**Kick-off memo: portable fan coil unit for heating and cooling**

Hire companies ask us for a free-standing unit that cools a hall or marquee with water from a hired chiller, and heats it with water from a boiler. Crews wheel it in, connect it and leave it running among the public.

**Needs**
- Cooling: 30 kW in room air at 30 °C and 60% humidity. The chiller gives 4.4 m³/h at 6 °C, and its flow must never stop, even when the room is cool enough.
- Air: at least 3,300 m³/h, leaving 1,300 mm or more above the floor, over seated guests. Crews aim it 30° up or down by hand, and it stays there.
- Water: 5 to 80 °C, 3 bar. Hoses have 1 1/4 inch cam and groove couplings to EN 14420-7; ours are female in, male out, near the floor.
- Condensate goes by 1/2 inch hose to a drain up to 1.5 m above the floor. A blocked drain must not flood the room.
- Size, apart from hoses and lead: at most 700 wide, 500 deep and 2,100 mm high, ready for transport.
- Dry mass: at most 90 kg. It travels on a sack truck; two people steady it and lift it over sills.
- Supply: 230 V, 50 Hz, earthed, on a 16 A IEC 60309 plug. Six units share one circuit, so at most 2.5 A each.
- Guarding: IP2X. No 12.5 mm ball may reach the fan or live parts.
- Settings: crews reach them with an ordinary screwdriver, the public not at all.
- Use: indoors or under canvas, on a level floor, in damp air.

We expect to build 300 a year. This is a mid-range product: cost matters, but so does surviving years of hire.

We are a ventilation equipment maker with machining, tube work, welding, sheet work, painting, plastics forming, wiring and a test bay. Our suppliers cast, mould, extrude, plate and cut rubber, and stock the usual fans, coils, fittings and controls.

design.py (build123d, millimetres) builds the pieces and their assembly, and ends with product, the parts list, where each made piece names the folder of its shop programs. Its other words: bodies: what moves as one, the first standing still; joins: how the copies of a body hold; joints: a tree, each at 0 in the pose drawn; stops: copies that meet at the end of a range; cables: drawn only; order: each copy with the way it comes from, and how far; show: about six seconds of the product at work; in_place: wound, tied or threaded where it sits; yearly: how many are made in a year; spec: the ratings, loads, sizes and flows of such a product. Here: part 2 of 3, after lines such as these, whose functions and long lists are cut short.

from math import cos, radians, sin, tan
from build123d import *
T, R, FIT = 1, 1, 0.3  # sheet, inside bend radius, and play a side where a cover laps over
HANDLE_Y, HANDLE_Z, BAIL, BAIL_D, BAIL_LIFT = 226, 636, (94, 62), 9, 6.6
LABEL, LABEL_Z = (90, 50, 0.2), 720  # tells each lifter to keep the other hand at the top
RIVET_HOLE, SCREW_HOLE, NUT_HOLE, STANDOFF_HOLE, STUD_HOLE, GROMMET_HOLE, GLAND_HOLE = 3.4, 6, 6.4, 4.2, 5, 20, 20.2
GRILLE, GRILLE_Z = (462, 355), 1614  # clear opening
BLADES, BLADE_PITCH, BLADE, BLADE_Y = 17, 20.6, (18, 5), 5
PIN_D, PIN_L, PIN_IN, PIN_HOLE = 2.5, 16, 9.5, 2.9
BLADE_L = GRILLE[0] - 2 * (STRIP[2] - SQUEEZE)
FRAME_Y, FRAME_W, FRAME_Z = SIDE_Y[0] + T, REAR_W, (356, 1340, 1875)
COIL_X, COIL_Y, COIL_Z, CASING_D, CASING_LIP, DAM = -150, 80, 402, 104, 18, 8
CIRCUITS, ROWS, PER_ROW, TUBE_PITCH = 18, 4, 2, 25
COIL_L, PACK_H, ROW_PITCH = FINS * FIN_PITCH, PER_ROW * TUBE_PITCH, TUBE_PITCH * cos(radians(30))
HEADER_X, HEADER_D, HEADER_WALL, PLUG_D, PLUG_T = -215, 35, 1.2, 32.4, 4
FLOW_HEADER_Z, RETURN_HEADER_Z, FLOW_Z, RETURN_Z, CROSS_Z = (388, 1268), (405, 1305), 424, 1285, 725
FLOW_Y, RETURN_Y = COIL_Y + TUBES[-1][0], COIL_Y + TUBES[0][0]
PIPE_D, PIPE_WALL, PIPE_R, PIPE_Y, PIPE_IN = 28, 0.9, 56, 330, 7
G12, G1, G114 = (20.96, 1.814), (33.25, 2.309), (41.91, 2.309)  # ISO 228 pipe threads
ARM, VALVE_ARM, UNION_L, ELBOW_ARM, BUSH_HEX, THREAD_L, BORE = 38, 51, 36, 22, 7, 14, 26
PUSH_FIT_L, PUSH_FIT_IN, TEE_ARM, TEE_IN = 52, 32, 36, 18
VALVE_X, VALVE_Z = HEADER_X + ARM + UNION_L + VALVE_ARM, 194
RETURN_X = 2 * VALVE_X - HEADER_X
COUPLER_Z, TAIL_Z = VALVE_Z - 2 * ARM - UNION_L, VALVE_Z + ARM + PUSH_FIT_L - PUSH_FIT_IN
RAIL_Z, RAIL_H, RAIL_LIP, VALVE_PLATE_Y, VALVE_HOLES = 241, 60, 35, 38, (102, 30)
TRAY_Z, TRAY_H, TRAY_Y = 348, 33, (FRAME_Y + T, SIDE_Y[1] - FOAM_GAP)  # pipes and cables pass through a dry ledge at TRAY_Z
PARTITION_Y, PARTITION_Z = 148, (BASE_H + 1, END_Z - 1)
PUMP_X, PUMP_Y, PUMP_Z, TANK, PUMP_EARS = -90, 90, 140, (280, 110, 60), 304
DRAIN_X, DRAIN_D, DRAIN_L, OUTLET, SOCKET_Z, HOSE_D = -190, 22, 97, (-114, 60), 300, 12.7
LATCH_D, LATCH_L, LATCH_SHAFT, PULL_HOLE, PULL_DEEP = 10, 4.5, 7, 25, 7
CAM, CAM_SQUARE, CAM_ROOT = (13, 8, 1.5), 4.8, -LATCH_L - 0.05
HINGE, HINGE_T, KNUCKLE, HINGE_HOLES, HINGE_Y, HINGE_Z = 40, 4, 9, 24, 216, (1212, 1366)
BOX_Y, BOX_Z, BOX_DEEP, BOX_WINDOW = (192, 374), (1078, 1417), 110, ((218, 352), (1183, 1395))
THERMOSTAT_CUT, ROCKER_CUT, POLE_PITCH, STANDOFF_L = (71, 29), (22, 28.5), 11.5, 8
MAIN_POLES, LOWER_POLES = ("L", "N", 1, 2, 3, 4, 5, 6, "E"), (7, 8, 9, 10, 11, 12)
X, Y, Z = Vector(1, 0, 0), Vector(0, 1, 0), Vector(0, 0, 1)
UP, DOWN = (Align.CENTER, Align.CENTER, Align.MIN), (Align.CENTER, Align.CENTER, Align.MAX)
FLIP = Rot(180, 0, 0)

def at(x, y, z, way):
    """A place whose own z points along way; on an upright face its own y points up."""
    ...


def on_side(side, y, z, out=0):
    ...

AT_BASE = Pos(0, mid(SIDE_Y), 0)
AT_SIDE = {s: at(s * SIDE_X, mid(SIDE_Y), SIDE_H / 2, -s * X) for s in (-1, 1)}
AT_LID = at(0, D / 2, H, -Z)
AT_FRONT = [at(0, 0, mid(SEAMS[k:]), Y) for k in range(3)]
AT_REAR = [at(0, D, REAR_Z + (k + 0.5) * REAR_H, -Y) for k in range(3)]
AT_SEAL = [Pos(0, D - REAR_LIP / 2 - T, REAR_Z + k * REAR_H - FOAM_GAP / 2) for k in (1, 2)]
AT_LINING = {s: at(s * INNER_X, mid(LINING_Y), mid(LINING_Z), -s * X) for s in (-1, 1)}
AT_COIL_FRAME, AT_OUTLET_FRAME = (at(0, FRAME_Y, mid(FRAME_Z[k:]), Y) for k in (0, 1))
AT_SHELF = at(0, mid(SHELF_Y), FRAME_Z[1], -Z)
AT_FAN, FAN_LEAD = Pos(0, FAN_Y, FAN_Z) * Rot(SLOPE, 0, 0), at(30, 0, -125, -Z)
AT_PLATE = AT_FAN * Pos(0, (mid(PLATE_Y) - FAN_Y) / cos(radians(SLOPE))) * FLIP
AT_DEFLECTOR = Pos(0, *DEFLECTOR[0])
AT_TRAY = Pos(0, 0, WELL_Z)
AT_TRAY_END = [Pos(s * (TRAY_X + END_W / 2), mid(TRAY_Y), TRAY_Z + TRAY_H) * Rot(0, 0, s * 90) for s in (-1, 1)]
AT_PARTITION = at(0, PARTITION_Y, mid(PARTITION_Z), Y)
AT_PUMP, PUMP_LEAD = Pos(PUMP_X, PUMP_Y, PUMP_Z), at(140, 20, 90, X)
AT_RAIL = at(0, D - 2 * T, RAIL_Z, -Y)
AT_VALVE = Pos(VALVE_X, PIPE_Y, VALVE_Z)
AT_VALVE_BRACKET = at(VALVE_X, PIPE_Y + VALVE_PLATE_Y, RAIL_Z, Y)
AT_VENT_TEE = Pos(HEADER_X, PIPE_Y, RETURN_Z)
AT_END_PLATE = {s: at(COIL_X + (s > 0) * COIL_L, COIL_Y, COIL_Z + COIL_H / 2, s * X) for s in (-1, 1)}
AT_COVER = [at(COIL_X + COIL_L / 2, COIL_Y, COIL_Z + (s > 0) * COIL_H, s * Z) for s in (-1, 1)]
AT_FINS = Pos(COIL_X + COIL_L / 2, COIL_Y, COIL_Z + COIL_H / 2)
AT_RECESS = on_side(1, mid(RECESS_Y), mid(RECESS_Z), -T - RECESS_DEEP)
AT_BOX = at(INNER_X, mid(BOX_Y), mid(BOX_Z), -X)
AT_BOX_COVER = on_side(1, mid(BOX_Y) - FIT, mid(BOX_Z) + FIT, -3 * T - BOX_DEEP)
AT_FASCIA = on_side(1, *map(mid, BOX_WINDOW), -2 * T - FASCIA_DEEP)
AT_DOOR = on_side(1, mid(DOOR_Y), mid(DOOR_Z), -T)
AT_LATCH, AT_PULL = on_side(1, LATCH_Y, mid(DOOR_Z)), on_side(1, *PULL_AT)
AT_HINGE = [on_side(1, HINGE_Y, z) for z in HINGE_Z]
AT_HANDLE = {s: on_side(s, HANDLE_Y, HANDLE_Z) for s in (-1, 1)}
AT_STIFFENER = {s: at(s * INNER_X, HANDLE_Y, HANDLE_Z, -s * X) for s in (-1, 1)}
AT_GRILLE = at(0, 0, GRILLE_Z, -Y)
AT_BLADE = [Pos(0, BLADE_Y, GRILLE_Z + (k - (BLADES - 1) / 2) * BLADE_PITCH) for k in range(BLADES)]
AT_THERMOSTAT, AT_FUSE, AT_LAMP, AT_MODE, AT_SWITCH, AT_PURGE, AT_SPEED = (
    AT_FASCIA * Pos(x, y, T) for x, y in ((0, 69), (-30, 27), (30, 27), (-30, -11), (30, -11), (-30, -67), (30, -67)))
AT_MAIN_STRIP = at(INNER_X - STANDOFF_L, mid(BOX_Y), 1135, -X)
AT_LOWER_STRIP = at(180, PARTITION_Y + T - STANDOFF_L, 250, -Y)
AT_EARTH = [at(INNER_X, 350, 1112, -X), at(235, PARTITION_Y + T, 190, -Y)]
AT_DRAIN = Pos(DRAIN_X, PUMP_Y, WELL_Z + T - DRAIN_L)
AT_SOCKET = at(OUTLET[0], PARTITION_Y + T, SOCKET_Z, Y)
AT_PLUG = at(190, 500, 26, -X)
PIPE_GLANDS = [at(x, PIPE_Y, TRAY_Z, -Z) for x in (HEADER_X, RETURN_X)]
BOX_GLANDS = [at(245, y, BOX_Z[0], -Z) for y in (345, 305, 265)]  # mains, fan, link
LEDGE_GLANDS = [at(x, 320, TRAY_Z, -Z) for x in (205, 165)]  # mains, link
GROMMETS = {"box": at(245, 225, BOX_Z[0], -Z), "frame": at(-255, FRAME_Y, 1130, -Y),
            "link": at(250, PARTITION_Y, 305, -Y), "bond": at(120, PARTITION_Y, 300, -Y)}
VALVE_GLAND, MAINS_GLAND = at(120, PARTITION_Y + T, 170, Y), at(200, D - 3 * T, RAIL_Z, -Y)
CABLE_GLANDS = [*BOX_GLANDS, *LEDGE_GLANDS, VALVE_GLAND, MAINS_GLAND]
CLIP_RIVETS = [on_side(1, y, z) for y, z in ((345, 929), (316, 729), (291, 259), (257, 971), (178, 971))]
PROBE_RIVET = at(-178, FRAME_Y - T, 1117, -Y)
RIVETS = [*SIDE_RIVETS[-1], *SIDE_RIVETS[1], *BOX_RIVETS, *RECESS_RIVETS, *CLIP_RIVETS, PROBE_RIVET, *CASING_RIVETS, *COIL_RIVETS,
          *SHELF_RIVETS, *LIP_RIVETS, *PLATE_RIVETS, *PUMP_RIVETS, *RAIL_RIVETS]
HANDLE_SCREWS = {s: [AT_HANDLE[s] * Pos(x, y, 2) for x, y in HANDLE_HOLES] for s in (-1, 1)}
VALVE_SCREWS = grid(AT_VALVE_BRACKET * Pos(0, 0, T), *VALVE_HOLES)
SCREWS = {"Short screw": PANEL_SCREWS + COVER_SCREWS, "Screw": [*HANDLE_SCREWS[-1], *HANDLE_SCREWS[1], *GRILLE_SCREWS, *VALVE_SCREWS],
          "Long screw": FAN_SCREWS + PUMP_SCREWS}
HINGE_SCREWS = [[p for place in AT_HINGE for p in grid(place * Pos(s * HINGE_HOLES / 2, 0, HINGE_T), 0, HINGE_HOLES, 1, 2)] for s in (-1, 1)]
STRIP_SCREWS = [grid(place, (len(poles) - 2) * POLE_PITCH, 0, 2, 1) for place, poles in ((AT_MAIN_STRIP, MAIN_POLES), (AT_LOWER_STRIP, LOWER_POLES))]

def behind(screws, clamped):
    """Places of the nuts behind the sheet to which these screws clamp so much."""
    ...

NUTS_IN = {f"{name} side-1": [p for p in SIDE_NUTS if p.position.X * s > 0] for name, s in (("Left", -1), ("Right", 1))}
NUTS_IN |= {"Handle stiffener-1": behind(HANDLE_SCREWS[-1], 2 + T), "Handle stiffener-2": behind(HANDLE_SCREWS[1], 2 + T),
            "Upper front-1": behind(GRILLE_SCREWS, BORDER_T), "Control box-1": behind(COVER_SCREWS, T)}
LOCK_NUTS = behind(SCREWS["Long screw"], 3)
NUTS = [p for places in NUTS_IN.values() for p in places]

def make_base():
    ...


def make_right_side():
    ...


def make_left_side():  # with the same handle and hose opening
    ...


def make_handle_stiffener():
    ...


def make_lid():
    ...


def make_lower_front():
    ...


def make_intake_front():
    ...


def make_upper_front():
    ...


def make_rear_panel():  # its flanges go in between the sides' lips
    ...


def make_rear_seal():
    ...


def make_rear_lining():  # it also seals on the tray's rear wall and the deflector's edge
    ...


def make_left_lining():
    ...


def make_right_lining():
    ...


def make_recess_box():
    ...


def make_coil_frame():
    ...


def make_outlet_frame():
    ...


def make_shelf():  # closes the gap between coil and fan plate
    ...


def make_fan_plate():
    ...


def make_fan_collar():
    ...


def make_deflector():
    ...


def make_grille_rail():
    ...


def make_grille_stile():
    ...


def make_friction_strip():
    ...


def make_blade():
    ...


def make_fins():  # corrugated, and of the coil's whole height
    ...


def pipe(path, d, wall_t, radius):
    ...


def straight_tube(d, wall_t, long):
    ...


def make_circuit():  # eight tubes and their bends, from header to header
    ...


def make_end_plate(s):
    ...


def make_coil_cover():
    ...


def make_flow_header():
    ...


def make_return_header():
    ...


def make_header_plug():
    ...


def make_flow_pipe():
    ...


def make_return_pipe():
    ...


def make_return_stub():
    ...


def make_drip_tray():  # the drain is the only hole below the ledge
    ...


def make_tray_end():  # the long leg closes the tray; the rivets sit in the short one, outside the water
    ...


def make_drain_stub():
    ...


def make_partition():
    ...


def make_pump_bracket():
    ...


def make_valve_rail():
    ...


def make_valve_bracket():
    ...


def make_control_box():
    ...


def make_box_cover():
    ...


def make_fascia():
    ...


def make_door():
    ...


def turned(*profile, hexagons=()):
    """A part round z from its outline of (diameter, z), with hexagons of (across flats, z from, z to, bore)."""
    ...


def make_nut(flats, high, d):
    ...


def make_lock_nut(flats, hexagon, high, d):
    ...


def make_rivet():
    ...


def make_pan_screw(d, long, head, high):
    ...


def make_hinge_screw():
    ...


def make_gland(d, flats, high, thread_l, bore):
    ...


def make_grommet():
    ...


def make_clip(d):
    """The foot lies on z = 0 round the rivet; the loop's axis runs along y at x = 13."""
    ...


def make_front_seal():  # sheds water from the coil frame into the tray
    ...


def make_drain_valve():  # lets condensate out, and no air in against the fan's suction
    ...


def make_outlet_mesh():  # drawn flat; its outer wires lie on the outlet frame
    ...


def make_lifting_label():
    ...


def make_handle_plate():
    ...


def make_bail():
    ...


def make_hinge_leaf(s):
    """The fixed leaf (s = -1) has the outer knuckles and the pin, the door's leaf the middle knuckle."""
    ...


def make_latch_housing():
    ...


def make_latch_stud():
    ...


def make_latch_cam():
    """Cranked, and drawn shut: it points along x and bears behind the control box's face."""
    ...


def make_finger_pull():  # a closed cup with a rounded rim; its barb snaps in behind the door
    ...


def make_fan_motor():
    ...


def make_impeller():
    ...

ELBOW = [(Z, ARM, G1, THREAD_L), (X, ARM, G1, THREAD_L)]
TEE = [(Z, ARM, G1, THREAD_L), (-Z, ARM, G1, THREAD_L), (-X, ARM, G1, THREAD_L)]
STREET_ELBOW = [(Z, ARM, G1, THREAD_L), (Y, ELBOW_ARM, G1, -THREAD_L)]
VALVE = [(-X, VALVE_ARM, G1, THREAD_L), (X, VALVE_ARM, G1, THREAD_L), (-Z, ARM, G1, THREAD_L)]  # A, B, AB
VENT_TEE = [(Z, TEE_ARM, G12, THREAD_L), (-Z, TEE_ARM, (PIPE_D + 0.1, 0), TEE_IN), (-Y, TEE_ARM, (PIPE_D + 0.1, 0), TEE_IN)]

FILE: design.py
def make_fitting(ports, bore=BORE):
    with BuildPart() as body:
        Sphere(bore / 2 + 5.5)
        for way, reach, (d, _), deep in ports:
            add(at(0, 0, 0, way) * turned((0, 0), (bore + 8, 0), (bore + 8, reach - 3 - deep if deep > 0 else reach), *(
                [(d + 7, reach - 2 - deep), (d + 7, reach), (0, reach)] if deep > 0 else [(d, reach), (d, reach - deep), (0, reach - deep)])))
        Sphere(bore / 2 + 1, mode=Mode.SUBTRACT)
        for way, reach, (d, _), deep in ports:
            with Locations(at(0, 0, 0, way)):
                Cylinder(min(bore, d - 2) / 2, reach + THREAD_L, align=UP, mode=Mode.SUBTRACT)
                if deep > 0:
                    with Locations((0, 0, reach)):
                        Hole(d / 2, deep)
    return body.part


def make_valve():
    with BuildPart() as valve:
        add(make_fitting(VALVE))
        add(turned((BORE, -22), (44, -22), (44, 30), (0, 30), (0, 16), (BORE, 16)))
        with Locations(at(0, 0, 0, X)):
            Cylinder(BORE / 2, 50, mode=Mode.SUBTRACT)
        Cylinder(17, 36, mode=Mode.SUBTRACT)  # chamber of the shutter
        with Locations((0, 0, 28)):
            Box(88, 2 * VALVE_PLATE_Y - 10, 58, align=UP)  # motor, gears and return spring
        with Locations(at(0, VALVE_PLATE_Y, RAIL_Z - VALVE_Z, Y)):
            Box(VALVE_HOLES[0] + 14, VALVE_HOLES[1] + 14, 6, align=DOWN)
            with GridLocations(*VALVE_HOLES, 2, 2):
                Hole(2.5, 6)
    return valve.part


def make_shutter():
    with BuildPart() as shutter:
        add(turned((BORE + 1, -17.97), (33.94, -17.97), (33.94, 17.97), (0, 17.97), (0, 14), (BORE + 1, 14)))
        with Locations(at(0, 0, 0, X)):
            Cylinder(BORE / 2 - 1, 20, align=UP, mode=Mode.SUBTRACT)
    return shutter.part


def make_union():
    return turned((BORE, -THREAD_L), (G1[0], -THREAD_L), (G1[0], 0), (38, 0), (38, 26), (34.1, 26), (34.1, 18), (BORE, 18), hexagons=[(40, 0, 8, 36), (46, 10, 26, 36)])


def make_union_tail():
    return turned((BORE, 18), (34, 18), (34, 28), (38, 28), (38, UNION_L), (G1[0], UNION_L), (G1[0], UNION_L + THREAD_L), (BORE, UNION_L + THREAD_L),
                  hexagons=[(40, 28, UNION_L, 36)])


def make_bush(male, female, flats):
    return turned((female[0], -THREAD_L), (male[0], -THREAD_L), (male[0], BUSH_HEX), (female[0], BUSH_HEX), hexagons=[(flats, 0, BUSH_HEX, male[0] - 1)])


def make_push_fit():
    return turned((25, -THREAD_L), (G1[0], -THREAD_L), (G1[0], 0), (40, 0), (40, 20), (44, 22), (44, 46), (35, 48), (35, PUSH_FIT_L), (PIPE_D - 0.08, PUSH_FIT_L),
                  (PIPE_D - 0.08, PUSH_FIT_L - PUSH_FIT_IN), (25, PUSH_FIT_L - PUSH_FIT_IN), hexagons=[(42, 0, 12, 36)])


def make_male_coupler():  # cam and groove, type A, 1 1/4 inch (EN 14420-7): plug 45.5
    return turned((G114[0], 0), (47, 0), (47, 22), (45.5, 22), (45.5, 33), (39, 36), (37.5, 40), (39, 44), (45.5, 47), (45.5, 58), (42, 60), (28, 60), (28, 16), (G114[0], 16),
                  hexagons=[(50, 0, 20, 45)])


def make_female_coupler():  # cam and groove, type D, 1 1/4 inch (EN 14420-7): socket 46, with its levers shut
    with BuildPart() as coupler:
        add(turned((G114[0], 0), (48, 0), (48, 19), (56, 22), (56, 57), (61, 57), (61, 62), (46, 62), (46, 25), (32, 25), (32, 16), (G114[0], 16), hexagons=[(50, 0, 16, 45)]))
        with GridLocations(68, 0, 2, 1), Locations((0, 0, 45)):
            Box(16, 20, 18)
        with GridLocations(78, 0, 2, 1), Locations((0, 0, 48)):
            Box(7, 9, 60, align=DOWN)
    return coupler.part


def make_air_vent():
    return turned((0, 10), (10, 10), (10, -THREAD_L + 2), (G12[0], -THREAD_L + 2), (G12[0], 0), (22, 0), (22, 22), (34, 26), (34, 66), (39, 66), (39, 76), (12, 76), (11, 90), (0, 90),
                  hexagons=[(24, 0, 10, 20)])


def make_pump():
    with BuildPart() as pump:
        Box(*TANK, align=UP)
        with Locations((70, 0, TANK[2])):
            Box(125, 95, 80, align=UP)  # motor and float switches
        fillet(pump.edges().filter_by(Axis.Z), 10)
        with Locations((0, 0, 3)):
            Box(TANK[0] - 10, TANK[1] - 10, TANK[2] - 6, align=UP, mode=Mode.SUBTRACT)
        with Locations(PUMP_LEAD):
            Cylinder(6, 10, align=DOWN)  # cord grip
        Box(PUMP_EARS + 16, 30, 3, align=UP)
        with GridLocations(PUMP_EARS, 0, 2, 1):
            Hole(SCREW_HOLE / 2)
        with Locations((DRAIN_X - PUMP_X, 0, TANK[2])):
            Hole(17, 4)  # inlet
        with Locations((OUTLET[0] - PUMP_X, OUTLET[1] - PUMP_Y, TANK[2])):
            add(turned((0, 0), (9.7, 0), (9.7, 14), (10.5, 14), (9, 20), (0, 20)))  # barbed outlet with its check valve
            Hole(3.5, 20)
    return pump.part


def make_hose():
    rise = SOCKET_Z - PUMP_Z - TANK[2]
    return pipe([(0, 0, 0), (0, 0, rise), (0, PARTITION_Y - 6 - OUTLET[1], rise)], HOSE_D, 1.5, 35)


def make_socket():  # push-fit for 1/2 inch hose at both ends
    return turned((HOSE_D, -27), (22, -27), (22, 0), (23, 0), (23, 24), (17, 24), (17, 27), (HOSE_D, 27), (HOSE_D, 7), (9.5, 7), (9.5, -7), (HOSE_D, -7), hexagons=[(27, 0, 6, 20)])

def snap_case(rim, cut, deep, tabs):
    """A case that snaps into the fascia, with its tabs at the back."""
    with BuildPart() as case:
        Box(*rim, align=UP)
        chamfer(case.faces().sort_by(Axis.Z)[-1].edges(), 0.5)
        Box(cut[0] - 0.3, cut[1] - 0.3, deep, align=DOWN)
        with BuildSketch(Plane.YZ):
            Polygon((cut[1] / 2 - 0.2, -T), (cut[1] / 2 - 0.2, -11), (cut[1] / 2 + 0.5, -T - 0.1), align=None)
            mirror(about=Plane.YZ)
        extrude(amount=5, both=True)
        with Locations(*[(x, y, -deep) for x, y in tabs]):
            Box(6.3, 0.8, 9, align=DOWN)
    return case.part


THERMOSTAT_TABS = dict(zip(("common", "cool", "heat", "L", "N", "probe", "probe return"), ((x, -8) for x in range(-27, 28, 9))))


def make_thermostat():
    with BuildPart() as thermostat:
        add(snap_case((74, 32, 5), THERMOSTAT_CUT, 50, THERMOSTAT_TABS.values()))
        with Locations((0, 0, 5)):
            Box(48, 24, 1, mode=Mode.SUBTRACT)  # display
            with GridLocations(60, 13, 2, 2):
                Box(8, 9, 1.5)  # keys
    return thermostat.part


def make_switch(*tab_rows):
    with BuildPart() as switch:
        add(snap_case((25, 31, 2.2), ROCKER_CUT, 17, [(x, y) for x in (-5.5, 5.5) for y in tab_rows]))
        Box(20.3, 26.2, 11, mode=Mode.SUBTRACT)
        with Locations(at(0, 0, 1.1, X)):
            Cylinder(0.65, 21.2, mode=Mode.SUBTRACT)
    return switch.part


def make_rocker():
    with BuildPart() as rocker:
        with BuildSketch(Plane.YZ):
            Polygon((0, 1.4), (-12.5, 3.2), (-12.5, -2), (12.5, -2), (12.5, 3.2), align=None)
        extrude(amount=10, both=True)
        with Locations(at(0, 0, 0, X)):
            Cylinder(0.6, 21.1)
    return rocker.part


def with_tabs(body, deep, places):
    with BuildPart() as part:
        add(body)
        with Locations(*[(x, 0, -deep) for x in places]):
            Box(0.8, 2.8, 7, align=DOWN)
    return part.part


def make_lamp():
    return with_tabs(turned((0, 3.1), (5, 3.1), (6.5, 1.8), (11, 1.8), (12, 1.2), (12, 0), (10, 0), (10, -30), (0, -30)), 30, (-2.5, 2.5))

def make_fuse_holder():
    return with_tabs(turned((0, 9), (12, 9), (13, 2.5), (15, 2.5), (15, 0), (12, 0), (12, -12), (10, -12), (10, -30), (0, -30)), 30, (-3.5, 3.5))


def make_purge_switch():
    return with_tabs(turned((0, -3.4), (17.2, -3.4), (17.2, 2.2), (23.4, 2.2), (25, 1.4), (25, 0), (22, 0), (22, -16), (20, -16), (20, -30), (0, -30)), 30, (-5.5, 5.5))


def make_speed_control():
    with BuildPart() as control:
        add(with_tabs(turned((0, -1.5), (6.1, -1.5), (6.1, 7), (7, 7), (7, 0), (16.5, 0), (16.5, -8.5), (0, -8.5)), 8.5, (-5, 0, 5)))
        with Locations((7.4, 0, 0.5)):
            Box(0.9, 2.2, 2)  # tab against turning
    return control.part


def make_speed_shaft():
    with BuildPart() as shaft:
        add(turned((0, -1.4), (6, -1.4), (6, 17), (0, 17)))
        with Locations((0, 3, 9)):
            Box(6, 3, 8, align=UP, mode=Mode.SUBTRACT)  # flat for the knob
    return shaft.part


def make_speed_knob():
    with BuildPart() as knob:
        add(turned((0, 7.5), (16, 7.5), (16, 2), (27, 2), (27, 3.5), (20, 5), (20, 19), (18, 20), (0, 20)))
        add(make_speed_shaft(), mode=Mode.SUBTRACT)
        with Locations((0, 0, 6)), PolarLocations(10.3, 12):
            Cylinder(1.2, 15, align=UP, mode=Mode.SUBTRACT)
    return knob.part


def make_terminal_strip(poles):
    with BuildPart() as strip:
        Box(poles * POLE_PITCH - 3, 6, 2.5, align=UP)
        with GridLocations(POLE_PITCH, 0, poles, 1):
            Box(5.6, 21, 8, align=UP)
            with GridLocations(0, 13, 1, 2):
                Box(POLE_PITCH - 2, 7, 17.5, align=UP)
                with Locations((0, 0, 17.5)):
                    Hole(3, 3)
        with GridLocations((poles - 2) * POLE_PITCH, 0, 2, 1):
            Hole(1.8)
    return strip.part


def make_ring_terminal():
    with BuildPart() as terminal:
        Cylinder(4.75, 0.8, align=UP)
        with Locations((0, 5)):
            Box(3.4, 10, 0.8, align=UP)
        with Locations(at(0, 7.3, 2, Y)):
            Cylinder(2.45, 10.5, align=UP)
        Hole(2.65)
    return terminal.part


def make_plug():  # IEC 60309, 16 A, 2P+E
    with BuildPart() as plug:
        add(turned((0, 0), (22, 0), (30, 20), (46, 35), (52, 80), (52, 88), (43.5, 88), (43.5, 125), (39, 125), (39, 90), (0, 90)))
        with Locations((0, 0, 90)), PolarLocations(8.75, 3):
            Cylinder(2.5, 32, align=UP)
    return plug.part


AT_CLIP = [p * Pos(0, 0, -T) * FLIP for p in CLIP_RIVETS]
AT_PROBE_CLIP = PROBE_RIVET * Pos(0, 0, -T) * Rot(0, 0, 90)
AT_PROBE = AT_PROBE_CLIP * at(13, 8, 3 + T, -Y)
AT_RAILS, AT_STILES = ([AT_GRILLE * Rot(0, 0, a) * Pos(0, clear / 2) for a in turns] for clear, turns in ((GRILLE[1], (0, 180)), (GRILLE[0], (90, -90))))
AT_UNION = [at(VALVE_X + s * VALVE_ARM, PIPE_Y, VALVE_Z, s * X) for s in (-1, 1)] + [at(x, PIPE_Y, VALVE_Z - ARM, -Z) for x in (VALVE_X, RETURN_X)]
AT_COUPLER = [at(x, PIPE_Y + ELBOW_ARM + BUSH_HEX, COUPLER_Z, Y) for x in (VALVE_X, RETURN_X)]
STANDOFFS = [p for screws in STRIP_SCREWS for p in screws]

if __name__ == "__main__":
    rear, stiffener, cover, plug, tray_end = make_rear_panel(), make_handle_stiffener(), make_coil_cover(), make_header_plug(), make_tray_end()
    rail, stile, strip, blade, circuit = make_grille_rail(), make_grille_stile(), make_friction_strip(), make_blade(), make_circuit()
    rivet, hinge_screw, strip_screw = make_rivet(), make_hinge_screw(), make_pan_screw(3, 8, 5.6, 2.4)
    short_screw, screw, long_screw = (make_pan_screw(5, long, 9.5, 3.7) for long in (6, 8, 12))
    clinch_nut = turned((5, -0.9), (NUT_HOLE, -0.9), (NUT_HOLE, 0), (8.7, 0), (8.7, 2), (5, 2))
    standoff, pin = straight_tube(STANDOFF_HOLE, 0.6, STANDOFF_L), straight_tube(PIN_D, 0.5, PIN_L)
    hinge_nut, lock_nut, stud, ring_terminal = make_lock_nut(7, 3.2, 5, 4), make_lock_nut(8, 4.7, 6.2, 5), turned((0, 0), (5, 0), (5, 16), (0, 16)), make_ring_terminal()
    earth_nut, pipe_locknut, cable_locknut = make_nut(8, 4.7, 5), make_nut(50, 9.5, 40), make_nut(26, 6, 20)
    pipe_gland, cable_gland = make_gland(40, 53, 46, 14, PIPE_D), make_gland(20, 25, 27, 8, 9)
    grommet, clip, probe_clip, seal, lining = make_grommet(), make_clip(9), make_clip(6), make_rear_seal(), make_rear_lining()
    handle, bail, label, fixed_leaf, door_leaf = make_handle_plate(), make_bail(), make_lifting_label(), make_hinge_leaf(-1), make_hinge_leaf(1)
    union, union_tail, street_elbow, push_fit = make_union(), make_union_tail(), make_fitting(STREET_ELBOW), make_push_fit()
    large_bush, rocker = make_bush(G114, G1, 46), make_rocker()
    assembly = Compound(children=[
        AT_BASE * make_base(),  # Base-1
        AT_SIDE[-1] * make_left_side(),  # Left side-1
        AT_LID * make_lid(),  # Lid-1
        AT_FRONT[0] * make_lower_front(),  # Lower front-1
        AT_FRONT[1] * make_intake_front(),  # Intake front-1
        AT_FRONT[2] * make_upper_front(),  # Upper front-1
        *[place * rear for place in AT_REAR],  # Rear panel
        *[place * seal for place in AT_SEAL],  # Rear seal
        *[place * Pos(0, 0, T) * lining for place in AT_REAR],  # Rear lining
        AT_LINING[-1] * make_left_lining(),  # Left lining-1
        AT_LINING[1] * make_right_lining(),  # Right lining-1
        AT_RECESS * make_recess_box(),  # Recess box-1
        *[AT_STIFFENER[s] * stiffener for s in (-1, 1)],  # Handle stiffener
        *[AT_HANDLE[s] * handle for s in (-1, 1)],  # Handle plate
        *[AT_HANDLE[s] * Pos(0, 0, BAIL_LIFT) * bail for s in (-1, 1)],  # Bail
        *[on_side(s, HANDLE_Y, LABEL_Z) * label for s in (-1, 1)],  # Lifting label
        *[place * rail for place in AT_RAILS],  # Grille rail
        *[place * stile for place in AT_STILES],  # Grille stile
        *[place * at(0, 0, -BLADE_Y, -Y) * strip for place in AT_STILES],  # Friction strip
        *[place * blade for place in AT_BLADE],  # Blade
        *[place * at(s * (BLADE_L / 2 - PIN_IN), 0, 0, s * X) * pin for s in (-1, 1) for place in AT_BLADE],  # Blade pin
        AT_COIL_FRAME * make_coil_frame(),  # Coil frame-1
        AT_OUTLET_FRAME * make_outlet_frame(),  # Outlet frame-1
        at(0, FRAME_Y + T, GRILLE_Z, Y) * make_outlet_mesh(),  # Outlet mesh-1
        AT_SHELF * make_shelf(),  # Shelf-1
        AT_PLATE * make_fan_plate(),  # Fan plate-1
        AT_FAN * Location((0, 0, -T), (0, 0, -90)) * make_fan_collar(),  # Fan collar-1
        AT_DEFLECTOR * make_deflector(),  # Deflector-1
        AT_FAN * make_fan_motor(),  # Fan motor-1
        AT_FAN * make_impeller(),  # Impeller-1
        AT_END_PLATE[-1] * make_end_plate(-1),  # Left end plate-1
        AT_END_PLATE[1] * make_end_plate(1),  # Right end plate-1
        *[place * cover for place in AT_COVER],  # Coil cover
        AT_FINS * make_fins(),  # Fins-1
        *[Pos(0, COIL_Y, COIL_Z + k * PACK_H) * circuit for k in range(CIRCUITS)],  # Coil tube
        Pos(HEADER_X, FLOW_Y, FLOW_HEADER_Z[0]) * make_flow_header(),  # Flow header-1
        Pos(HEADER_X, RETURN_Y, RETURN_HEADER_Z[0]) * make_return_header(),  # Return header-1
        *[at(HEADER_X, y, z, way) * plug for y, span in ((FLOW_Y, FLOW_HEADER_Z), (RETURN_Y, RETURN_HEADER_Z)) for z, way in zip(span, (Z, -Z))],  # Header plug
        Pos(HEADER_X, FLOW_Y + PIPE_IN, FLOW_Z) * make_flow_pipe(),  # Flow pipe-1
        at(HEADER_X, RETURN_Y + PIPE_IN, RETURN_Z, Y) * make_return_stub(),  # Return stub-1
        AT_VENT_TEE * make_return_pipe(),  # Return pipe-1
        AT_VENT_TEE * make_fitting(VENT_TEE, 25),  # Vent tee-1
        AT_VENT_TEE * Pos(0, 0, TEE_ARM) * make_air_vent(),  # Air vent-1
        AT_TRAY * make_drip_tray(),  # Drip tray-1
        *[place * tray_end for place in AT_TRAY_END],  # Tray end
        AT_DRAIN * make_drain_stub(),  # Drain stub-1
        AT_DRAIN * make_drain_valve(),  # Drain valve-1
        AT_DRAIN * Pos(0, 0, 5) * straight_tube(27, 0.7, 7),  # Drain clip-1
        Pos(0, TRAY_Y[0], TRAY_Z + TRAY_H) * make_front_seal(),  # Front seal-1
        *[place * pipe_gland for place in PIPE_GLANDS],  # Pipe gland
        *[place * pipe_locknut for place in behind(PIPE_GLANDS, 0)],  # Pipe gland nut
        AT_VALVE * make_valve(),  # Diverter valve-1
        AT_VALVE * make_shutter(),  # Valve shutter-1
        *[place * union for place in AT_UNION],  # Union
        *[place * union_tail for place in AT_UNION],  # Union tail
        Pos(HEADER_X, PIPE_Y, VALVE_Z) * make_fitting(ELBOW),  # Elbow-1
        Pos(RETURN_X, PIPE_Y, VALVE_Z) * make_fitting(TEE),  # Tee-1
        *[Pos(x, PIPE_Y, VALVE_Z + ARM) * push_fit for x in (HEADER_X, RETURN_X)],  # Push-fit
        *[Pos(x, PIPE_Y, COUPLER_Z) * street_elbow for x in (VALVE_X, RETURN_X)],  # Street elbow
        *[place * FLIP * large_bush for place in AT_COUPLER],  # Coupler bush
        AT_COUPLER[0] * make_female_coupler(),  # Inlet coupler-1
        AT_COUPLER[1] * make_male_coupler(),  # Outlet coupler-1
        AT_VALVE_BRACKET * make_valve_bracket(),  # Valve bracket-1
        AT_RAIL * make_valve_rail(),  # Valve rail-1
        AT_PARTITION * make_partition(),  # Partition-1
        AT_PUMP * FLIP * make_pump_bracket(),  # Pump bracket-1
        AT_PUMP * make_pump(),  # Condensate pump-1
        Pos(*OUTLET, PUMP_Z + TANK[2]) * make_hose(),  # Pump hose-1
        Pos(*OUTLET, PUMP_Z + TANK[2] + 5) * straight_tube(13.3, 0.6, 7),  # Hose clip-1
        AT_SOCKET * make_socket(),  # Condensate socket-1
        behind([AT_SOCKET], 0)[0] * make_nut(27, 5, 22),  # Socket nut-1
        AT_SIDE[1] * make_right_side(),  # Right side-1
        AT_BOX * make_control_box(),  # Control box-1
        AT_BOX_COVER * make_box_cover(),  # Box cover-1
        AT_FASCIA * make_fascia(),  # Fascia-1
        AT_DOOR * make_door(),  # Door-1
        *[place * fixed_leaf for place in AT_HINGE],  # Hinge fixed leaf
        *[place * door_leaf for place in AT_HINGE],  # Hinge door leaf
        AT_LATCH * make_latch_housing(),  # Latch housing-1
        AT_LATCH * make_latch_stud(),  # Latch stud-1
        AT_LATCH * make_latch_cam(),  # Latch cam-1
        AT_LATCH * at(0, 0, CAM_ROOT - CAM[2], -Z) * make_pan_screw(3, 5, 5.6, 2.4),  # Latch screw-1
        behind([AT_LATCH], 0)[0] * make_nut(12, 2, LATCH_D),  # Latch nut-1
        AT_PULL * make_finger_pull(),  # Finger pull-1
        AT_THERMOSTAT * make_thermostat(),  # Thermostat-1
        AT_PROBE * turned((0, 0), (6, 0), (6, 98), (3, 100), (0, 100)),  # Probe-1
        *[place * probe_clip for place in (AT_PROBE_CLIP, AT_CLIP[-1])],  # Probe clip
        AT_FUSE * make_fuse_holder(),  # Fuse holder-1
        behind([AT_FUSE], 0)[0] * make_nut(15, 3, 12),  # Fuse holder nut-1
        AT_LAMP * make_lamp(),  # Power lamp-1
        behind([AT_LAMP], 0)[0] * make_nut(13, 2, 10),  # Lamp nut-1
        AT_SWITCH * make_switch(0, -10),  # Fan switch-1
        AT_SWITCH * Location((0, 0, 1.1), (-8, 0, 0)) * rocker,  # Fan rocker-1
        AT_MODE * make_switch(0, -10, 10),  # Mode switch-1
        AT_MODE * Pos(0, 0, 1.1) * rocker,  # Mode rocker-1
        AT_PURGE * make_purge_switch(),  # Purge switch-1

        AT_PURGE * turned((0, -0.3), (17, -0.3), (17, 4.7), (16, 5.2), (0, 5.2)),  # Purge button-1
        behind([AT_PURGE], 0)[0] * make_nut(25, 3, 22),  # Purge nut-1
        AT_SPEED * Pos(0, 0, -T) * make_speed_control(),  # Speed control-1
        AT_SPEED * Pos(0, 0, -T) * make_speed_shaft(),  # Speed shaft-1
        AT_SPEED * Pos(0, 0, -T) * make_speed_knob(),  # Speed knob-1
        AT_SPEED * make_nut(10, 2, 7),  # Speed control nut-1
        AT_MAIN_STRIP * make_terminal_strip(len(MAIN_POLES)),  # Main terminal strip-1
        AT_LOWER_STRIP * make_terminal_strip(len(LOWER_POLES)),  # Lower terminal strip-1
        *[place * Pos(0, 0, -STANDOFF_L) * standoff for place in STANDOFFS],  # Standoff
        *[place * Pos(0, 0, 2.5) * strip_screw for place in STANDOFFS],  # Strip screw
        *[place * stud for place in AT_EARTH],  # Earth stud
        *[place * Pos(0, 0, z) * earth_nut for place in AT_EARTH for z in (T, T + 5.5)],  # Earth nut
        *[place * Pos(0, 0, T + 4.7) * ring_terminal for place in AT_EARTH],  # Earth ring terminal
        AT_PLUG * make_plug(),  # Mains plug-1
        *[place * cable_gland for place in CABLE_GLANDS],  # Cable gland
        *[place * cable_locknut for place in behind(CABLE_GLANDS, 0)],  # Cable gland nut
        *[place * grommet for place in GROMMETS.values()],  # Grommet
        *[place * clip for place in AT_CLIP[:-1]],  # Cable clip

        *[place * hinge_screw for place in HINGE_SCREWS[0] + HINGE_SCREWS[1]],  # Hinge screw
        *[place * hinge_nut for place in behind(HINGE_SCREWS[0], HINGE_T + T) + behind(HINGE_SCREWS[1], HINGE_T)],  # Hinge nut
        *[place * rivet for place in RIVETS],  # Rivet
        *[place * short_screw for place in SCREWS["Short screw"]],  # Short screw
        *[place * screw for place in SCREWS["Screw"]],  # Screw
        *[place * long_screw for place in SCREWS["Long screw"]],  # Long screw
        *[place * lock_nut for place in LOCK_NUTS],  # Lock nut
        *[place * clinch_nut for place in NUTS],  # Clinch nut
    ])


def names(piece, count, first=1):
    return [f"{piece}-{k}" for k in range(first, first + count)]


def way_of(place):
    return [round(v, 6) for v in Plane(place).z_dir]


def put(copies, way=Z, travel=30):
    return {"put": [c if c[0] == "@" or c[-1].isdigit() else c + "-1" for c in ([copies] if isinstance(copies, str) else copies)], "from": list(way), "travel": travel}


def fit(piece, places, chosen):
    """Steps that put in the chosen copies of a fixing, each along its own axis."""
    ways = {}
    for place in chosen:
        ways.setdefault(tuple(way_of(place)), []).append(f"{piece}-{places.index(place) + 1}")
    return [put(copies, way, 15) for way, copies in ways.items()]


def rivet_up(places):
    return fit("Rivet", RIVETS, places)


def screw_up(places):
    return [step for piece, every in SCREWS.items() for step in fit(piece, every, [p for p in places if p in every])]


def with_nuts(copy):
    return [put(copy), *fit("Clinch nut", NUTS, NUTS_IN[copy])]


def group(name, *steps):
    return {"group": name, "steps": list(steps)}


def joint(name, kind, place, on="frame", **more):
    return {"name": name, "type": kind, "on": on, "moves": name, "at": list(place.position), "axis": way_of(place), **more}


def made(material, finish, *pieces):
    return {p: {"folder": p.lower().replace(" ", "_"), "material": material, "finish": finish} for p in pieces}


def bought(name, material, finish, grams, *threads, **more):
    return {"bought": name, "material": material, "finish": finish, "grams": grams, **({"threads": list(threads)} if threads else {}), **more}


def thread(size, z0, z1, male=False, way=Z):
    return {"male": male, "d": size[0], "pitch": size[1], "from": list(way * z0), "to": list(way * z1)}


def port_threads(ports):
    return [thread(size, reach, reach - deep, deep < 0, way) for way, reach, size, deep in ports if size[1]]


def brass(name, grams, *threads):
    return bought(name, "brass", "brass", grams, *threads)


# Wiring: each place on a cable points along it, and each terminal points away from its part
def cable(d, colour, start, *rest):
    places = [start, *rest[:-1], rest[-1] * FLIP]
    return {"d": d, "finish": f"{colour} rubber", "through": [["frame", list(p.position), way_of(p)] for p in places]}


def pole(name, side):
    """The upper (1) or lower (-1) mouth of a terminal."""
    strip, poles = (AT_MAIN_STRIP, MAIN_POLES) if name in MAIN_POLES else (AT_LOWER_STRIP, LOWER_POLES)
    return strip * at((poles.index(name) - (len(poles) - 1) / 2) * POLE_PITCH, side * 10.5, 4.3, side * Y)


def tab(place, x, y, deep):
    return place * at(x, y, -deep, -Z)


def cores(poles, side, end):
    return [cable(2.2, CORE_COLOUR.get(p, "black"), pole(p, side), end) for p in poles]


def wire(colour, start, end):
    """A wire behind the fascia; on its way to the terminal strip it drops clear of the fascia's flange."""
    drop = [at(*(start * Pos(0, 0, 12)).position - 20 * Z, -Z), at(255, end.position.Y, 1172, -Z)]
    return cable(2.2, colour, start, *drop[:1 + (end.position.Z < BOX_WINDOW[1][0])], end)


def ring(k):
    return AT_EARTH[k] * at(0, 17.8, T + 6.7, Y)


def through_clip(k, way=-Z):
    return at(*(AT_CLIP[k] * Pos(13, 0, 5.5)).position, way)


CORE_COLOUR = {"L": "brown", "N": "blue", "E": "green", 10: "brown", 11: "blue", 12: "green"}
STAT = {name: tab(AT_THERMOSTAT, x, y, 59) for name, (x, y) in THERMOSTAT_TABS.items()}
MAINS_END, FAN_END, LINK_END = (p * Pos(0, 0, -14) for p in BOX_GLANDS)
PROBE_END = at(203, 300, 1290, -Z)
FASCIA_WIRES = [
    ("brown", tab(AT_FUSE, 3.5, 0, 37), MAINS_END * FLIP), ("brown", tab(AT_FUSE, -3.5, 0, 37), pole("L", 1)),
    ("black", STAT["probe"], PROBE_END * FLIP), ("black", STAT["probe return"], PROBE_END * FLIP),
    ("brown", tab(AT_LAMP, 2.5, 0, 37), pole("L", 1)), ("blue", tab(AT_LAMP, -2.5, 0, 37), pole("N", 1)),
    ("brown", tab(AT_SWITCH, 5.5, 0, 26), pole("L", 1)), ("brown", tab(AT_SWITCH, 5.5, -10, 26), pole(1, 1)),
    ("brown", STAT["L"], pole(1, 1)), ("blue", STAT["N"], pole("N", 1)), ("brown", STAT["common"], pole(2, 1)),
    ("brown", tab(AT_MODE, 5.5, 0, 26), pole(1, 1)), ("brown", tab(AT_MODE, 5.5, 10, 26), STAT["cool"]), ("brown", tab(AT_MODE, 5.5, -10, 26), STAT["heat"]),
    ("brown", tab(AT_PURGE, 5.5, 0, 37), pole("L", 1)), ("brown", tab(AT_PURGE, -5.5, 0, 37), pole(3, 1)),
    *[("black", tab(AT_SPEED, x, 0, T + 15.5), pole(p, 1)) for x, p in ((0, 4), (5, 5), (-5, 6))]]
LINK_FOOT, PUMP_END, VALVE_END = at(200, 125, 305, X), at(150, 120, 205, -X), at(135, 108, 195, -Z)
CABLES = [
    *[wire(*ends) for ends in FASCIA_WIRES],
    cable(2.2, "green", ring(0), at(286, 340, 1160, -Y), pole("E", 1)), cable(2.2, "green", ring(1), pole(12, -1)),
    cable(2.2, "green", AT_VALVE * at(32, 5 - VALVE_PLATE_Y, 75, -Y), GROMMETS["bond"], pole(12, 1)),  # bonds the valve and the brass fittings
    cable(9, "blue", MAINS_END, BOX_GLANDS[0] * Pos(0, 0, 35), through_clip(0), through_clip(1), at(215, 320, 620, -Z), LEDGE_GLANDS[0] * Pos(0, 0, -20),
          LEDGE_GLANDS[0] * Pos(0, 0, 30), through_clip(2), at(245, 315, 195, -X), at(200, 350, 225, Y + Z), MAINS_GLAND * Pos(0, 0, 30) * FLIP,
          MAINS_GLAND * Pos(0, 0, -12) * FLIP, at(240, 490, 130, -Z), AT_PLUG * FLIP),
    *cores(("N", "E"), -1, MAINS_END * FLIP),
    cable(9, "grey", FAN_END, FAN_END * Pos(0, 0, 50), at(205, 305, 1000, -X), at(165, 305, 1040, Z), at(60, 315, 1350, Z), AT_FAN * FAN_LEAD),
    *cores((1, "N", "E", 4, 5, 6), -1, FAN_END * FLIP),
    cable(9, "grey", LINK_END, LINK_END * Pos(0, 0, 50), through_clip(3), at(262, 255, 880, -Z), LEDGE_GLANDS[1] * Pos(0, 0, -20), LEDGE_GLANDS[1] * Pos(0, 0, 28),
          at(200, 260, 285, -Y), GROMMETS["link"], LINK_FOOT),
    *cores(("L", "N", "E", 2, 3), -1, LINK_END * FLIP), *cores((10, 11, 12, 8, 9), 1, LINK_FOOT * FLIP),
    cable(8, "grey", PUMP_END, AT_PUMP * PUMP_LEAD), *cores((7, 8, 9, 10, 11, 12), -1, PUMP_END * FLIP),
    cable(7, "white", VALVE_END, VALVE_GLAND * Pos(0, 0, -10), VALVE_GLAND * Pos(0, 0, 28), at(20, 260, 240, -X), AT_VALVE * at(20, 5 - VALVE_PLATE_Y, 55, -Y)), *cores((7, 11, 12), -1, VALVE_END * FLIP),
    cable(6, "black", PROBE_END, at(215, 235, 1180, -Z), GROMMETS["box"], at(240, 235, 955, -Z), at(267, 213, 920, X - Y), at(*(AT_CLIP[4] * Pos(13, 0, 4)).position, Z),
          at(200, 170, 1030, -X), at(-215, 170, 1130, -X), at(-255, 130, 1130, -Y), GROMMETS["frame"], at(-234, 6, 1130, X), AT_PROBE * FLIP),
]

# The fan and the cables lie behind the coil, in air nearly as hot as the water; the cables are of the 90 C grade
FAN, VALVE_UNIT = "EC axial fan 350 mm with guard, 230 V 470 W, 3700 m3/h, air to 80 C, 0-10 V, thermal protector", "three-port diverter valve G1, motorised, spring return, 230 V 6 W"
BLOCK = "finned coil block 900 x 407, 4 rows of 5/16 inch copper tube in 18 circuits, corrugated aluminium fins at 2.1, with end plates, 16 bar"
LATCH = "quarter-turn cam latch M10, captive, cross-recess head 13 mm, with stops and friction O-ring"
HANDLE, DOOR_HINGE = "trunk handle 100 mm, folding, stop at 90 degrees, 50 kg", "polyamide hinge 40 x 40"
ON_OFF, CHANGEOVER = "rocker switch 31 x 25, on-off, 250 V 16 A", "rocker switch 31 x 25, on-off-on, 250 V 16 A"
LAMP, BUTTON = "neon indicator lamp 10 mm, 230 V", "push button switch 22 mm, momentary, 250 V 5 A"
POTENTIOMETER = "potentiometer 10k linear, M7 bush, 6 mm D shaft"
GLAND_40, GLAND_20 = "nylon cable gland M40 for 22 to 32 mm, with sealing ring and locknut", "nylon cable gland M20 for 7 to 13 mm, with sealing ring and locknut"
SOCKET, UNION = "bulkhead push-fit coupler for 1/2 inch hose", "swivel union G1, male, brass"
FUSE = "panel fuse holder M12 with screw cap and fuse 5 x 20, T 6.3 A 250 V"
BLADE_PINS, CLIPS = names("Blade pin", 2 * BLADES), [*names("Cable clip", 4), "Probe clip-2"]
COIL_TUBES = names("Coil tube", CIRCUITS)


def handle_steps(s):
    k = 1 + (s > 0)
    return [group(f"stiffener {k}", *with_nuts(f"Handle stiffener-{k}")), put(f"@stiffener {k}", -s * X),
            put([f"Handle plate-{k}", f"Bail-{k}"], s * X), *screw_up(HANDLE_SCREWS[s]), put(f"Lifting label-{k}", s * X, 15)]


def union_step(k, way):
    return put([f"Union-{k}", f"Union tail-{k}"], way)


def earth_steps(k, way):
    return [put(f"Earth stud-{k}", -way), put(f"Earth nut-{2 * k - 1}", way), put(f"Earth ring terminal-{k}", way), put(f"Earth nut-{2 * k}", way)]


product = {
    "name": "Portable fan coil unit",
    "yearly": 300,
    "pieces": {
        **made("steel DC01", "white paint", "Base", "Left side", "Right side", "Lid", "Lower front", "Intake front", "Upper front", "Rear panel",
               "Recess box", "Control box", "Fascia", "Box cover", "Door", "Handle stiffener", "Outlet frame"),
        **made("galvanised steel DX51D", "zinc steel", "Coil frame", "Shelf", "Fan plate", "Fan collar", "Deflector",
               "Coil cover", "Partition", "Pump bracket", "Valve rail", "Valve bracket"),
        **made("stainless steel 304", "stainless steel", "Drip tray", "Tray end", "Drain stub"),
        **made("aluminium 6063-T6", "white paint", "Grille rail", "Grille stile", "Blade"),
        **made("foam", "black rubber", "Friction strip", "Rear seal", "Rear lining", "Left lining", "Right lining"),
        **made("copper", "copper", "Flow header", "Return header", "Header plug", "Flow pipe", "Return stub", "Return pipe"),
        # a coil maker presses the fins and expands the tubes into them; headers and pipes are made and brazed on here
        "Fins": bought(BLOCK, "aluminium", "aluminium", 4950),
        "Coil tube": bought(BLOCK, "copper", "copper", 245),
        **{f"{name} end plate": bought(BLOCK, "galvanised steel", "zinc steel", 940) for name in ("Left", "Right")},
        "Fan motor": bought(FAN, "steel", "dark grey paint", 3400),
        "Impeller": bought(FAN, "PA6-GF30", "grey plastic", 1600),
        "Handle plate": bought(HANDLE, "steel", "zinc steel", 110),
        "Bail": bought(HANDLE, "steel", "zinc steel", 140),
        "Hinge fixed leaf": bought(DOOR_HINGE, "PA6-GF30", "black plastic", 8),
        "Hinge door leaf": bought(DOOR_HINGE, "PA6-GF30", "black plastic", 5),
        "Latch housing": bought(LATCH, "stainless steel", "stainless steel", 3, thread((LATCH_D, 0.75), 0, -LATCH_L, True)),
        "Latch stud": bought(LATCH, "stainless steel", "stainless steel", 2, thread((3, 0.5), CAM_ROOT - CAM[2] + 0.2, CAM_ROOT - CAM[2] + 6)),
        "Latch cam": bought("cranked cam 13 x 8 for a quarter-turn latch, square hole", "stainless steel", "stainless steel", 1.5),
        "Latch nut": bought(LATCH, "stainless steel", "stainless steel", 1, thread((LATCH_D, 0.75), 0, 2)),
        "Outlet mesh": bought("welded steel mesh, 8 mm squares of 1 mm wire, 469 x 361", "steel", "white paint", 240),
        "Lifting label": bought("vinyl label 90 x 50: two lift, each with one hand on the handle and one at the top", "PVC", "blue plastic", 1.3),
        "Finger pull": bought("round flush finger pull 30 mm, snap-in, for a 25 mm hole", "PA6", "black plastic", 3),
        "Diverter valve": brass(VALVE_UNIT, 950, *port_threads(VALVE), *[
            {"male": False, "d": 5, "pitch": 0.8, "from": list(p.position - AT_VALVE.position - Y * T), "to": list(p.position - AT_VALVE.position - Y * (T + 6))} for p in VALVE_SCREWS]),
        "Valve shutter": bought(VALVE_UNIT, "rubber EPDM", "black rubber", 20),
        "Union": brass(UNION, 160, thread(G1, 0, -THREAD_L, True)),  # all pipe threads are made up with sealant
        "Union tail": brass(UNION, 100, thread(G1, UNION_L, UNION_L + THREAD_L, True)),
        "Elbow": brass("elbow G1, female, brass", 190, *port_threads(ELBOW)),
        "Tee": brass("tee G1, female, brass", 240, *port_threads(TEE)),
        "Street elbow": brass("elbow G1, male and female, brass", 170, *port_threads(STREET_ELBOW)),
        "Coupler bush": brass("reducing bush G1 1/4 x G1, brass", 95, thread(G114, 0, -THREAD_L, True), thread(G1, BUSH_HEX, -THREAD_L)),
        "Push-fit": bought("push-fit coupler 28 mm x G1, with collet and EPDM O-ring", "PPSU", "white plastic", 75, thread(G1, 0, -THREAD_L, True)),
        "Inlet coupler": bought("cam and groove coupler 1 1/4 inch, type D, with gasket", "aluminium", "aluminium", 290, thread(G114, 0, 16)),
        "Outlet coupler": bought("cam and groove adaptor 1 1/4 inch, type A", "aluminium", "aluminium", 120, thread(G114, 0, 16)),
        "Vent tee": brass("solder tee 28 x G1/2 x 28, brass", 170, *port_threads(VENT_TEE)),
        "Air vent": brass("automatic air vent G1/2, 10 bar", 160, thread(G12, 0, 2 - THREAD_L, True)),
        "Condensate pump": bought("condensate pump 230 V 35 W, 150 l/h at 2 m, on its reservoir, with float and safety switches", "ABS", "light grey plastic", 1500),
        "Pump hose": bought("clear PVC hose 3/8 x 1/2 inch", "PVC", "clear", 12, flexible=True, tube=HOSE_D),
        "Condensate socket": bought(SOCKET, "acetal", "grey plastic", 20, thread((22, 1.5), 0, -20, True)),
        "Socket nut": bought(SOCKET, "acetal", "grey plastic", 3, thread((22, 1.5), 0, 5)),
        "Hose clip": bought("stepless ear clip 13.3 mm, stainless", "stainless steel", "stainless steel", 1.3),
        "Drain valve": bought("duckbill drain valve for 22 mm pipe, opens at 20 mm of water", "silicone", "black rubber", 10),
        "Drain clip": bought("stepless ear clip 27 mm, stainless", "stainless steel", "stainless steel", 3.5),
        "Front seal": bought("polyurethane sealant, bead", "rubber", "grey rubber", 8),
        "Fuse holder": bought(FUSE, "PA6 V0", "black plastic", 8, thread((12, 1), 0, -12, True)),
        "Fuse holder nut": bought(FUSE, "PA6 V0", "black plastic", 1, thread((12, 1), 0, 3)),
        "Thermostat": bought("digital thermostat 74 x 32, 230 V 3 W, changeover relay 8 A", "ABS V0", "dark grey plastic", 130),
        "Probe": bought("NTC temperature probe 6 x 100", "stainless steel", "stainless steel", 12),
        "Power lamp": bought(LAMP, "brass", "red plastic", 10, thread((10, 0.75), 0, -28, True)),
        "Lamp nut": bought(LAMP, "brass", "nickel", 1, thread((10, 0.75), 0, 2)),
        "Fan switch": bought(ON_OFF, "PA6", "black plastic", 11),
        "Fan rocker": bought(ON_OFF, "PA6", "grey plastic", 4),
        "Mode switch": bought(CHANGEOVER, "PA6", "black plastic", 11),
        "Mode rocker": bought(CHANGEOVER, "PA6", "grey plastic", 4),
        "Purge switch": bought(BUTTON, "stainless steel", "stainless steel", 29, thread((22, 1), 0, -16, True)),
        "Purge button": bought(BUTTON, "stainless steel", "red plastic", 5),
        "Purge nut": bought(BUTTON, "brass", "nickel", 5, thread((22, 1), 0, 3)),
        "Speed control": bought(POTENTIOMETER, "steel", "zinc steel", 7, thread((7, 0.75), 1, 7, True)),
        "Speed shaft": bought(POTENTIOMETER, "aluminium", "aluminium", 1.5),
        "Speed knob": bought("skirted knob 20 mm for a 6 mm D shaft", "ABS", "black plastic", 5),
        "Speed control nut": bought(POTENTIOMETER, "brass", "nickel", 1, thread((7, 0.75), 0, 2)),
        "Main terminal strip": bought("screw terminal strip, 9 ways, 6 mm2, 450 V", "PA6", "white plastic", 50),
        "Lower terminal strip": bought("screw terminal strip, 6 ways, 6 mm2, 450 V", "PA6", "white plastic", 34),
        "Earth ring terminal": bought("ring terminal M5 for 1.5 mm2", "copper", "tin", 1),
        "Mains plug": bought("industrial mains plug IEC 60309, 230 V 16 A, 2P+E", "PA6", "blue plastic", 130),
        "Pipe gland": bought(GLAND_40, "PA6", "light grey plastic", 70, thread((40, 1.5), 0, -14, True)),
        "Pipe gland nut": bought(GLAND_40, "PA6", "light grey plastic", 10, thread((40, 1.5), 0, 9.5)),
        "Cable gland": bought(GLAND_20, "PA6", "light grey plastic", 13, thread((20, 1.5), 0, -8, True)),
        "Cable gland nut": bought(GLAND_20, "PA6", "light grey plastic", 2, thread((20, 1.5), 0, 6)),
        "Grommet": bought("rubber grommet for a 20 mm hole, 20 x 14, 1 mm panel", "rubber", "black rubber", 2, flexible=True),
        "Cable clip": bought("P-clip 9 mm, vinyl-dipped steel, for a 3.2 rivet", "steel", "zinc steel", 3),
        "Probe clip": bought("P-clip 6 mm, vinyl-dipped steel, for a 3.2 rivet", "steel", "zinc steel", 2),
        "Blade pin": bought("slotted spring pin ISO 8752 2.5 x 16, heavy duty", "spring steel", "zinc steel", 0.4),
        "Rivet": bought("stainless blind rivet 3.2 x 6, dome, grip 0.5 to 3", "stainless steel", "stainless steel", 0.7, set=True),
        **{name: {"bought": size} for name, size in (
            ("Short screw", "ISO7045 M5x6"), ("Screw", "ISO7045 M5x8"), ("Long screw", "ISO7045 M5x12"),
            ("Clinch nut", "CLINCH M5"), ("Lock nut", "ISO7040 M5"), ("Hinge screw", "ISO10642 M4x12"), ("Hinge nut", "ISO10511 M4"),
            ("Strip screw", "ISO7045 M3x8"), ("Latch screw", "ISO7045 M3x5"), ("Standoff", "STANDOFF M3x8"), ("Earth stud", "STUD M5x16"), ("Earth nut", "ISO4032 M5"))},
    },
    "bodies": {
        "frame": [], "fan": ["Impeller-1"], "valve": ["Valve shutter-1"], "left bail": ["Bail-1"], "right bail": ["Bail-2"], "latch": ["Latch stud-1", "Latch cam-1", "Latch screw-1"],
        "door": ["Door-1", "Finger pull-1", "Latch housing-1", "Latch nut-1", *names("Hinge door leaf", 2), *names("Hinge screw", 4, 5), *names("Hinge nut", 4, 5)],
        "fan switch": ["Fan rocker-1"], "mode": ["Mode rocker-1"], "purge": ["Purge button-1"], "speed": ["Speed shaft-1", "Speed knob-1"],
        "inlet": ["Union tail-3", "Street elbow-1", "Coupler bush-1", "Inlet coupler-1"],
        "outlet": ["Union tail-4", "Street elbow-2", "Coupler bush-2", "Outlet coupler-1"],
        **{f"blade {k + 1}": [f"Blade-{k + 1}", *BLADE_PINS[k::BLADES]] for k in range(BLADES)},
    },
    "joins": [
        # self-clinching: the sheet flows into a groove under their teeth
        *[[f"Clinch nut-{NUTS.index(p) + 1}", copy, "press"] for copy, places in NUTS_IN.items() for p in places],
        *[[copy, "Control box-1", "press"] for copy in ("Standoff-1", "Standoff-2", "Earth stud-1")],
        *[[copy, "Partition-1", "press"] for copy in ("Standoff-3", "Standoff-4", "Earth stud-2")],

        *[[pin_name, f"Blade-{k % BLADES + 1}", "press"] for k, pin_name in enumerate(BLADE_PINS)],  # the pins spring from 2.8
        *[[f"Grille rail-{a}", f"Grille stile-{b}", "weld"] for a in (1, 2) for b in (1, 2)],  # TIG, behind the mitres
        *[[f"Friction strip-{k}", f"Grille stile-{k}", "glue"] for k in (1, 2)],
        ["Fan collar-1", "Fan plate-1", "weld"],  # MIG-brazed, which spares the zinc
        *[[copy, "Drip tray-1", "weld"] for copy in ("Tray end-1", "Tray end-2", "Drain stub-1")],  # TIG, unbroken seams, tested with water
        ["Outlet mesh-1", "Outlet frame-1", "weld"],  # spot welds, made before both are coated
        ["Fascia-1", "Control box-1", "weld"], ["Handle stiffener-1", "Left side-1", "weld"], ["Handle stiffener-2", "Right side-1", "weld"],  # spot welds
        *[[tube, "Left end plate-1", "press"] for tube in COIL_TUBES], *[["Coil tube-1", copy, "press"] for copy in ("Fins-1", "Right end plate-1")],  # expanded
        # torch brazed, not soft soldered
        *[[tube, header, "solder"] for tube in COIL_TUBES for header in ("Return header-1", "Flow header-1")],
        *[[copy, "Flow header-1", "solder"] for copy in ("Header plug-1", "Header plug-2", "Flow pipe-1")],
        *[[copy, "Return header-1", "solder"] for copy in ("Header plug-3", "Header plug-4", "Return stub-1")],
        ["Return stub-1", "Vent tee-1", "solder"], ["Return pipe-1", "Vent tee-1", "solder"],
        # each held by a toothed collet and sealed by an O-ring
        ["Push-fit-1", "Flow pipe-1", "press"], ["Push-fit-2", "Return pipe-1", "press"], ["Pump hose-1", "Condensate socket-1", "press"],
        ["Pump hose-1", "Condensate pump-1", "press"], ["Hose clip-1", "Pump hose-1", "crimp"],
        ["Drain valve-1", "Drain stub-1", "press"], ["Drain clip-1", "Drain valve-1", "crimp"],
        ["Front seal-1", "Drip tray-1", "glue"], ["Front seal-1", "Coil frame-1", "glue"],
        # the foam and the labels are self-adhesive
        *[[f"Lifting label-{k}", f"{name} side-1", "glue"] for k, name in ((1, "Left"), (2, "Right"))],
        *[[f"{piece}-{k}", f"Rear panel-{k}", "glue"] for piece, count in (("Rear lining", 3), ("Rear seal", 2)) for k in range(1, count + 1)],
        *[[f"{name} lining-1", f"{name} side-1", "glue"] for name in ("Left", "Right")],
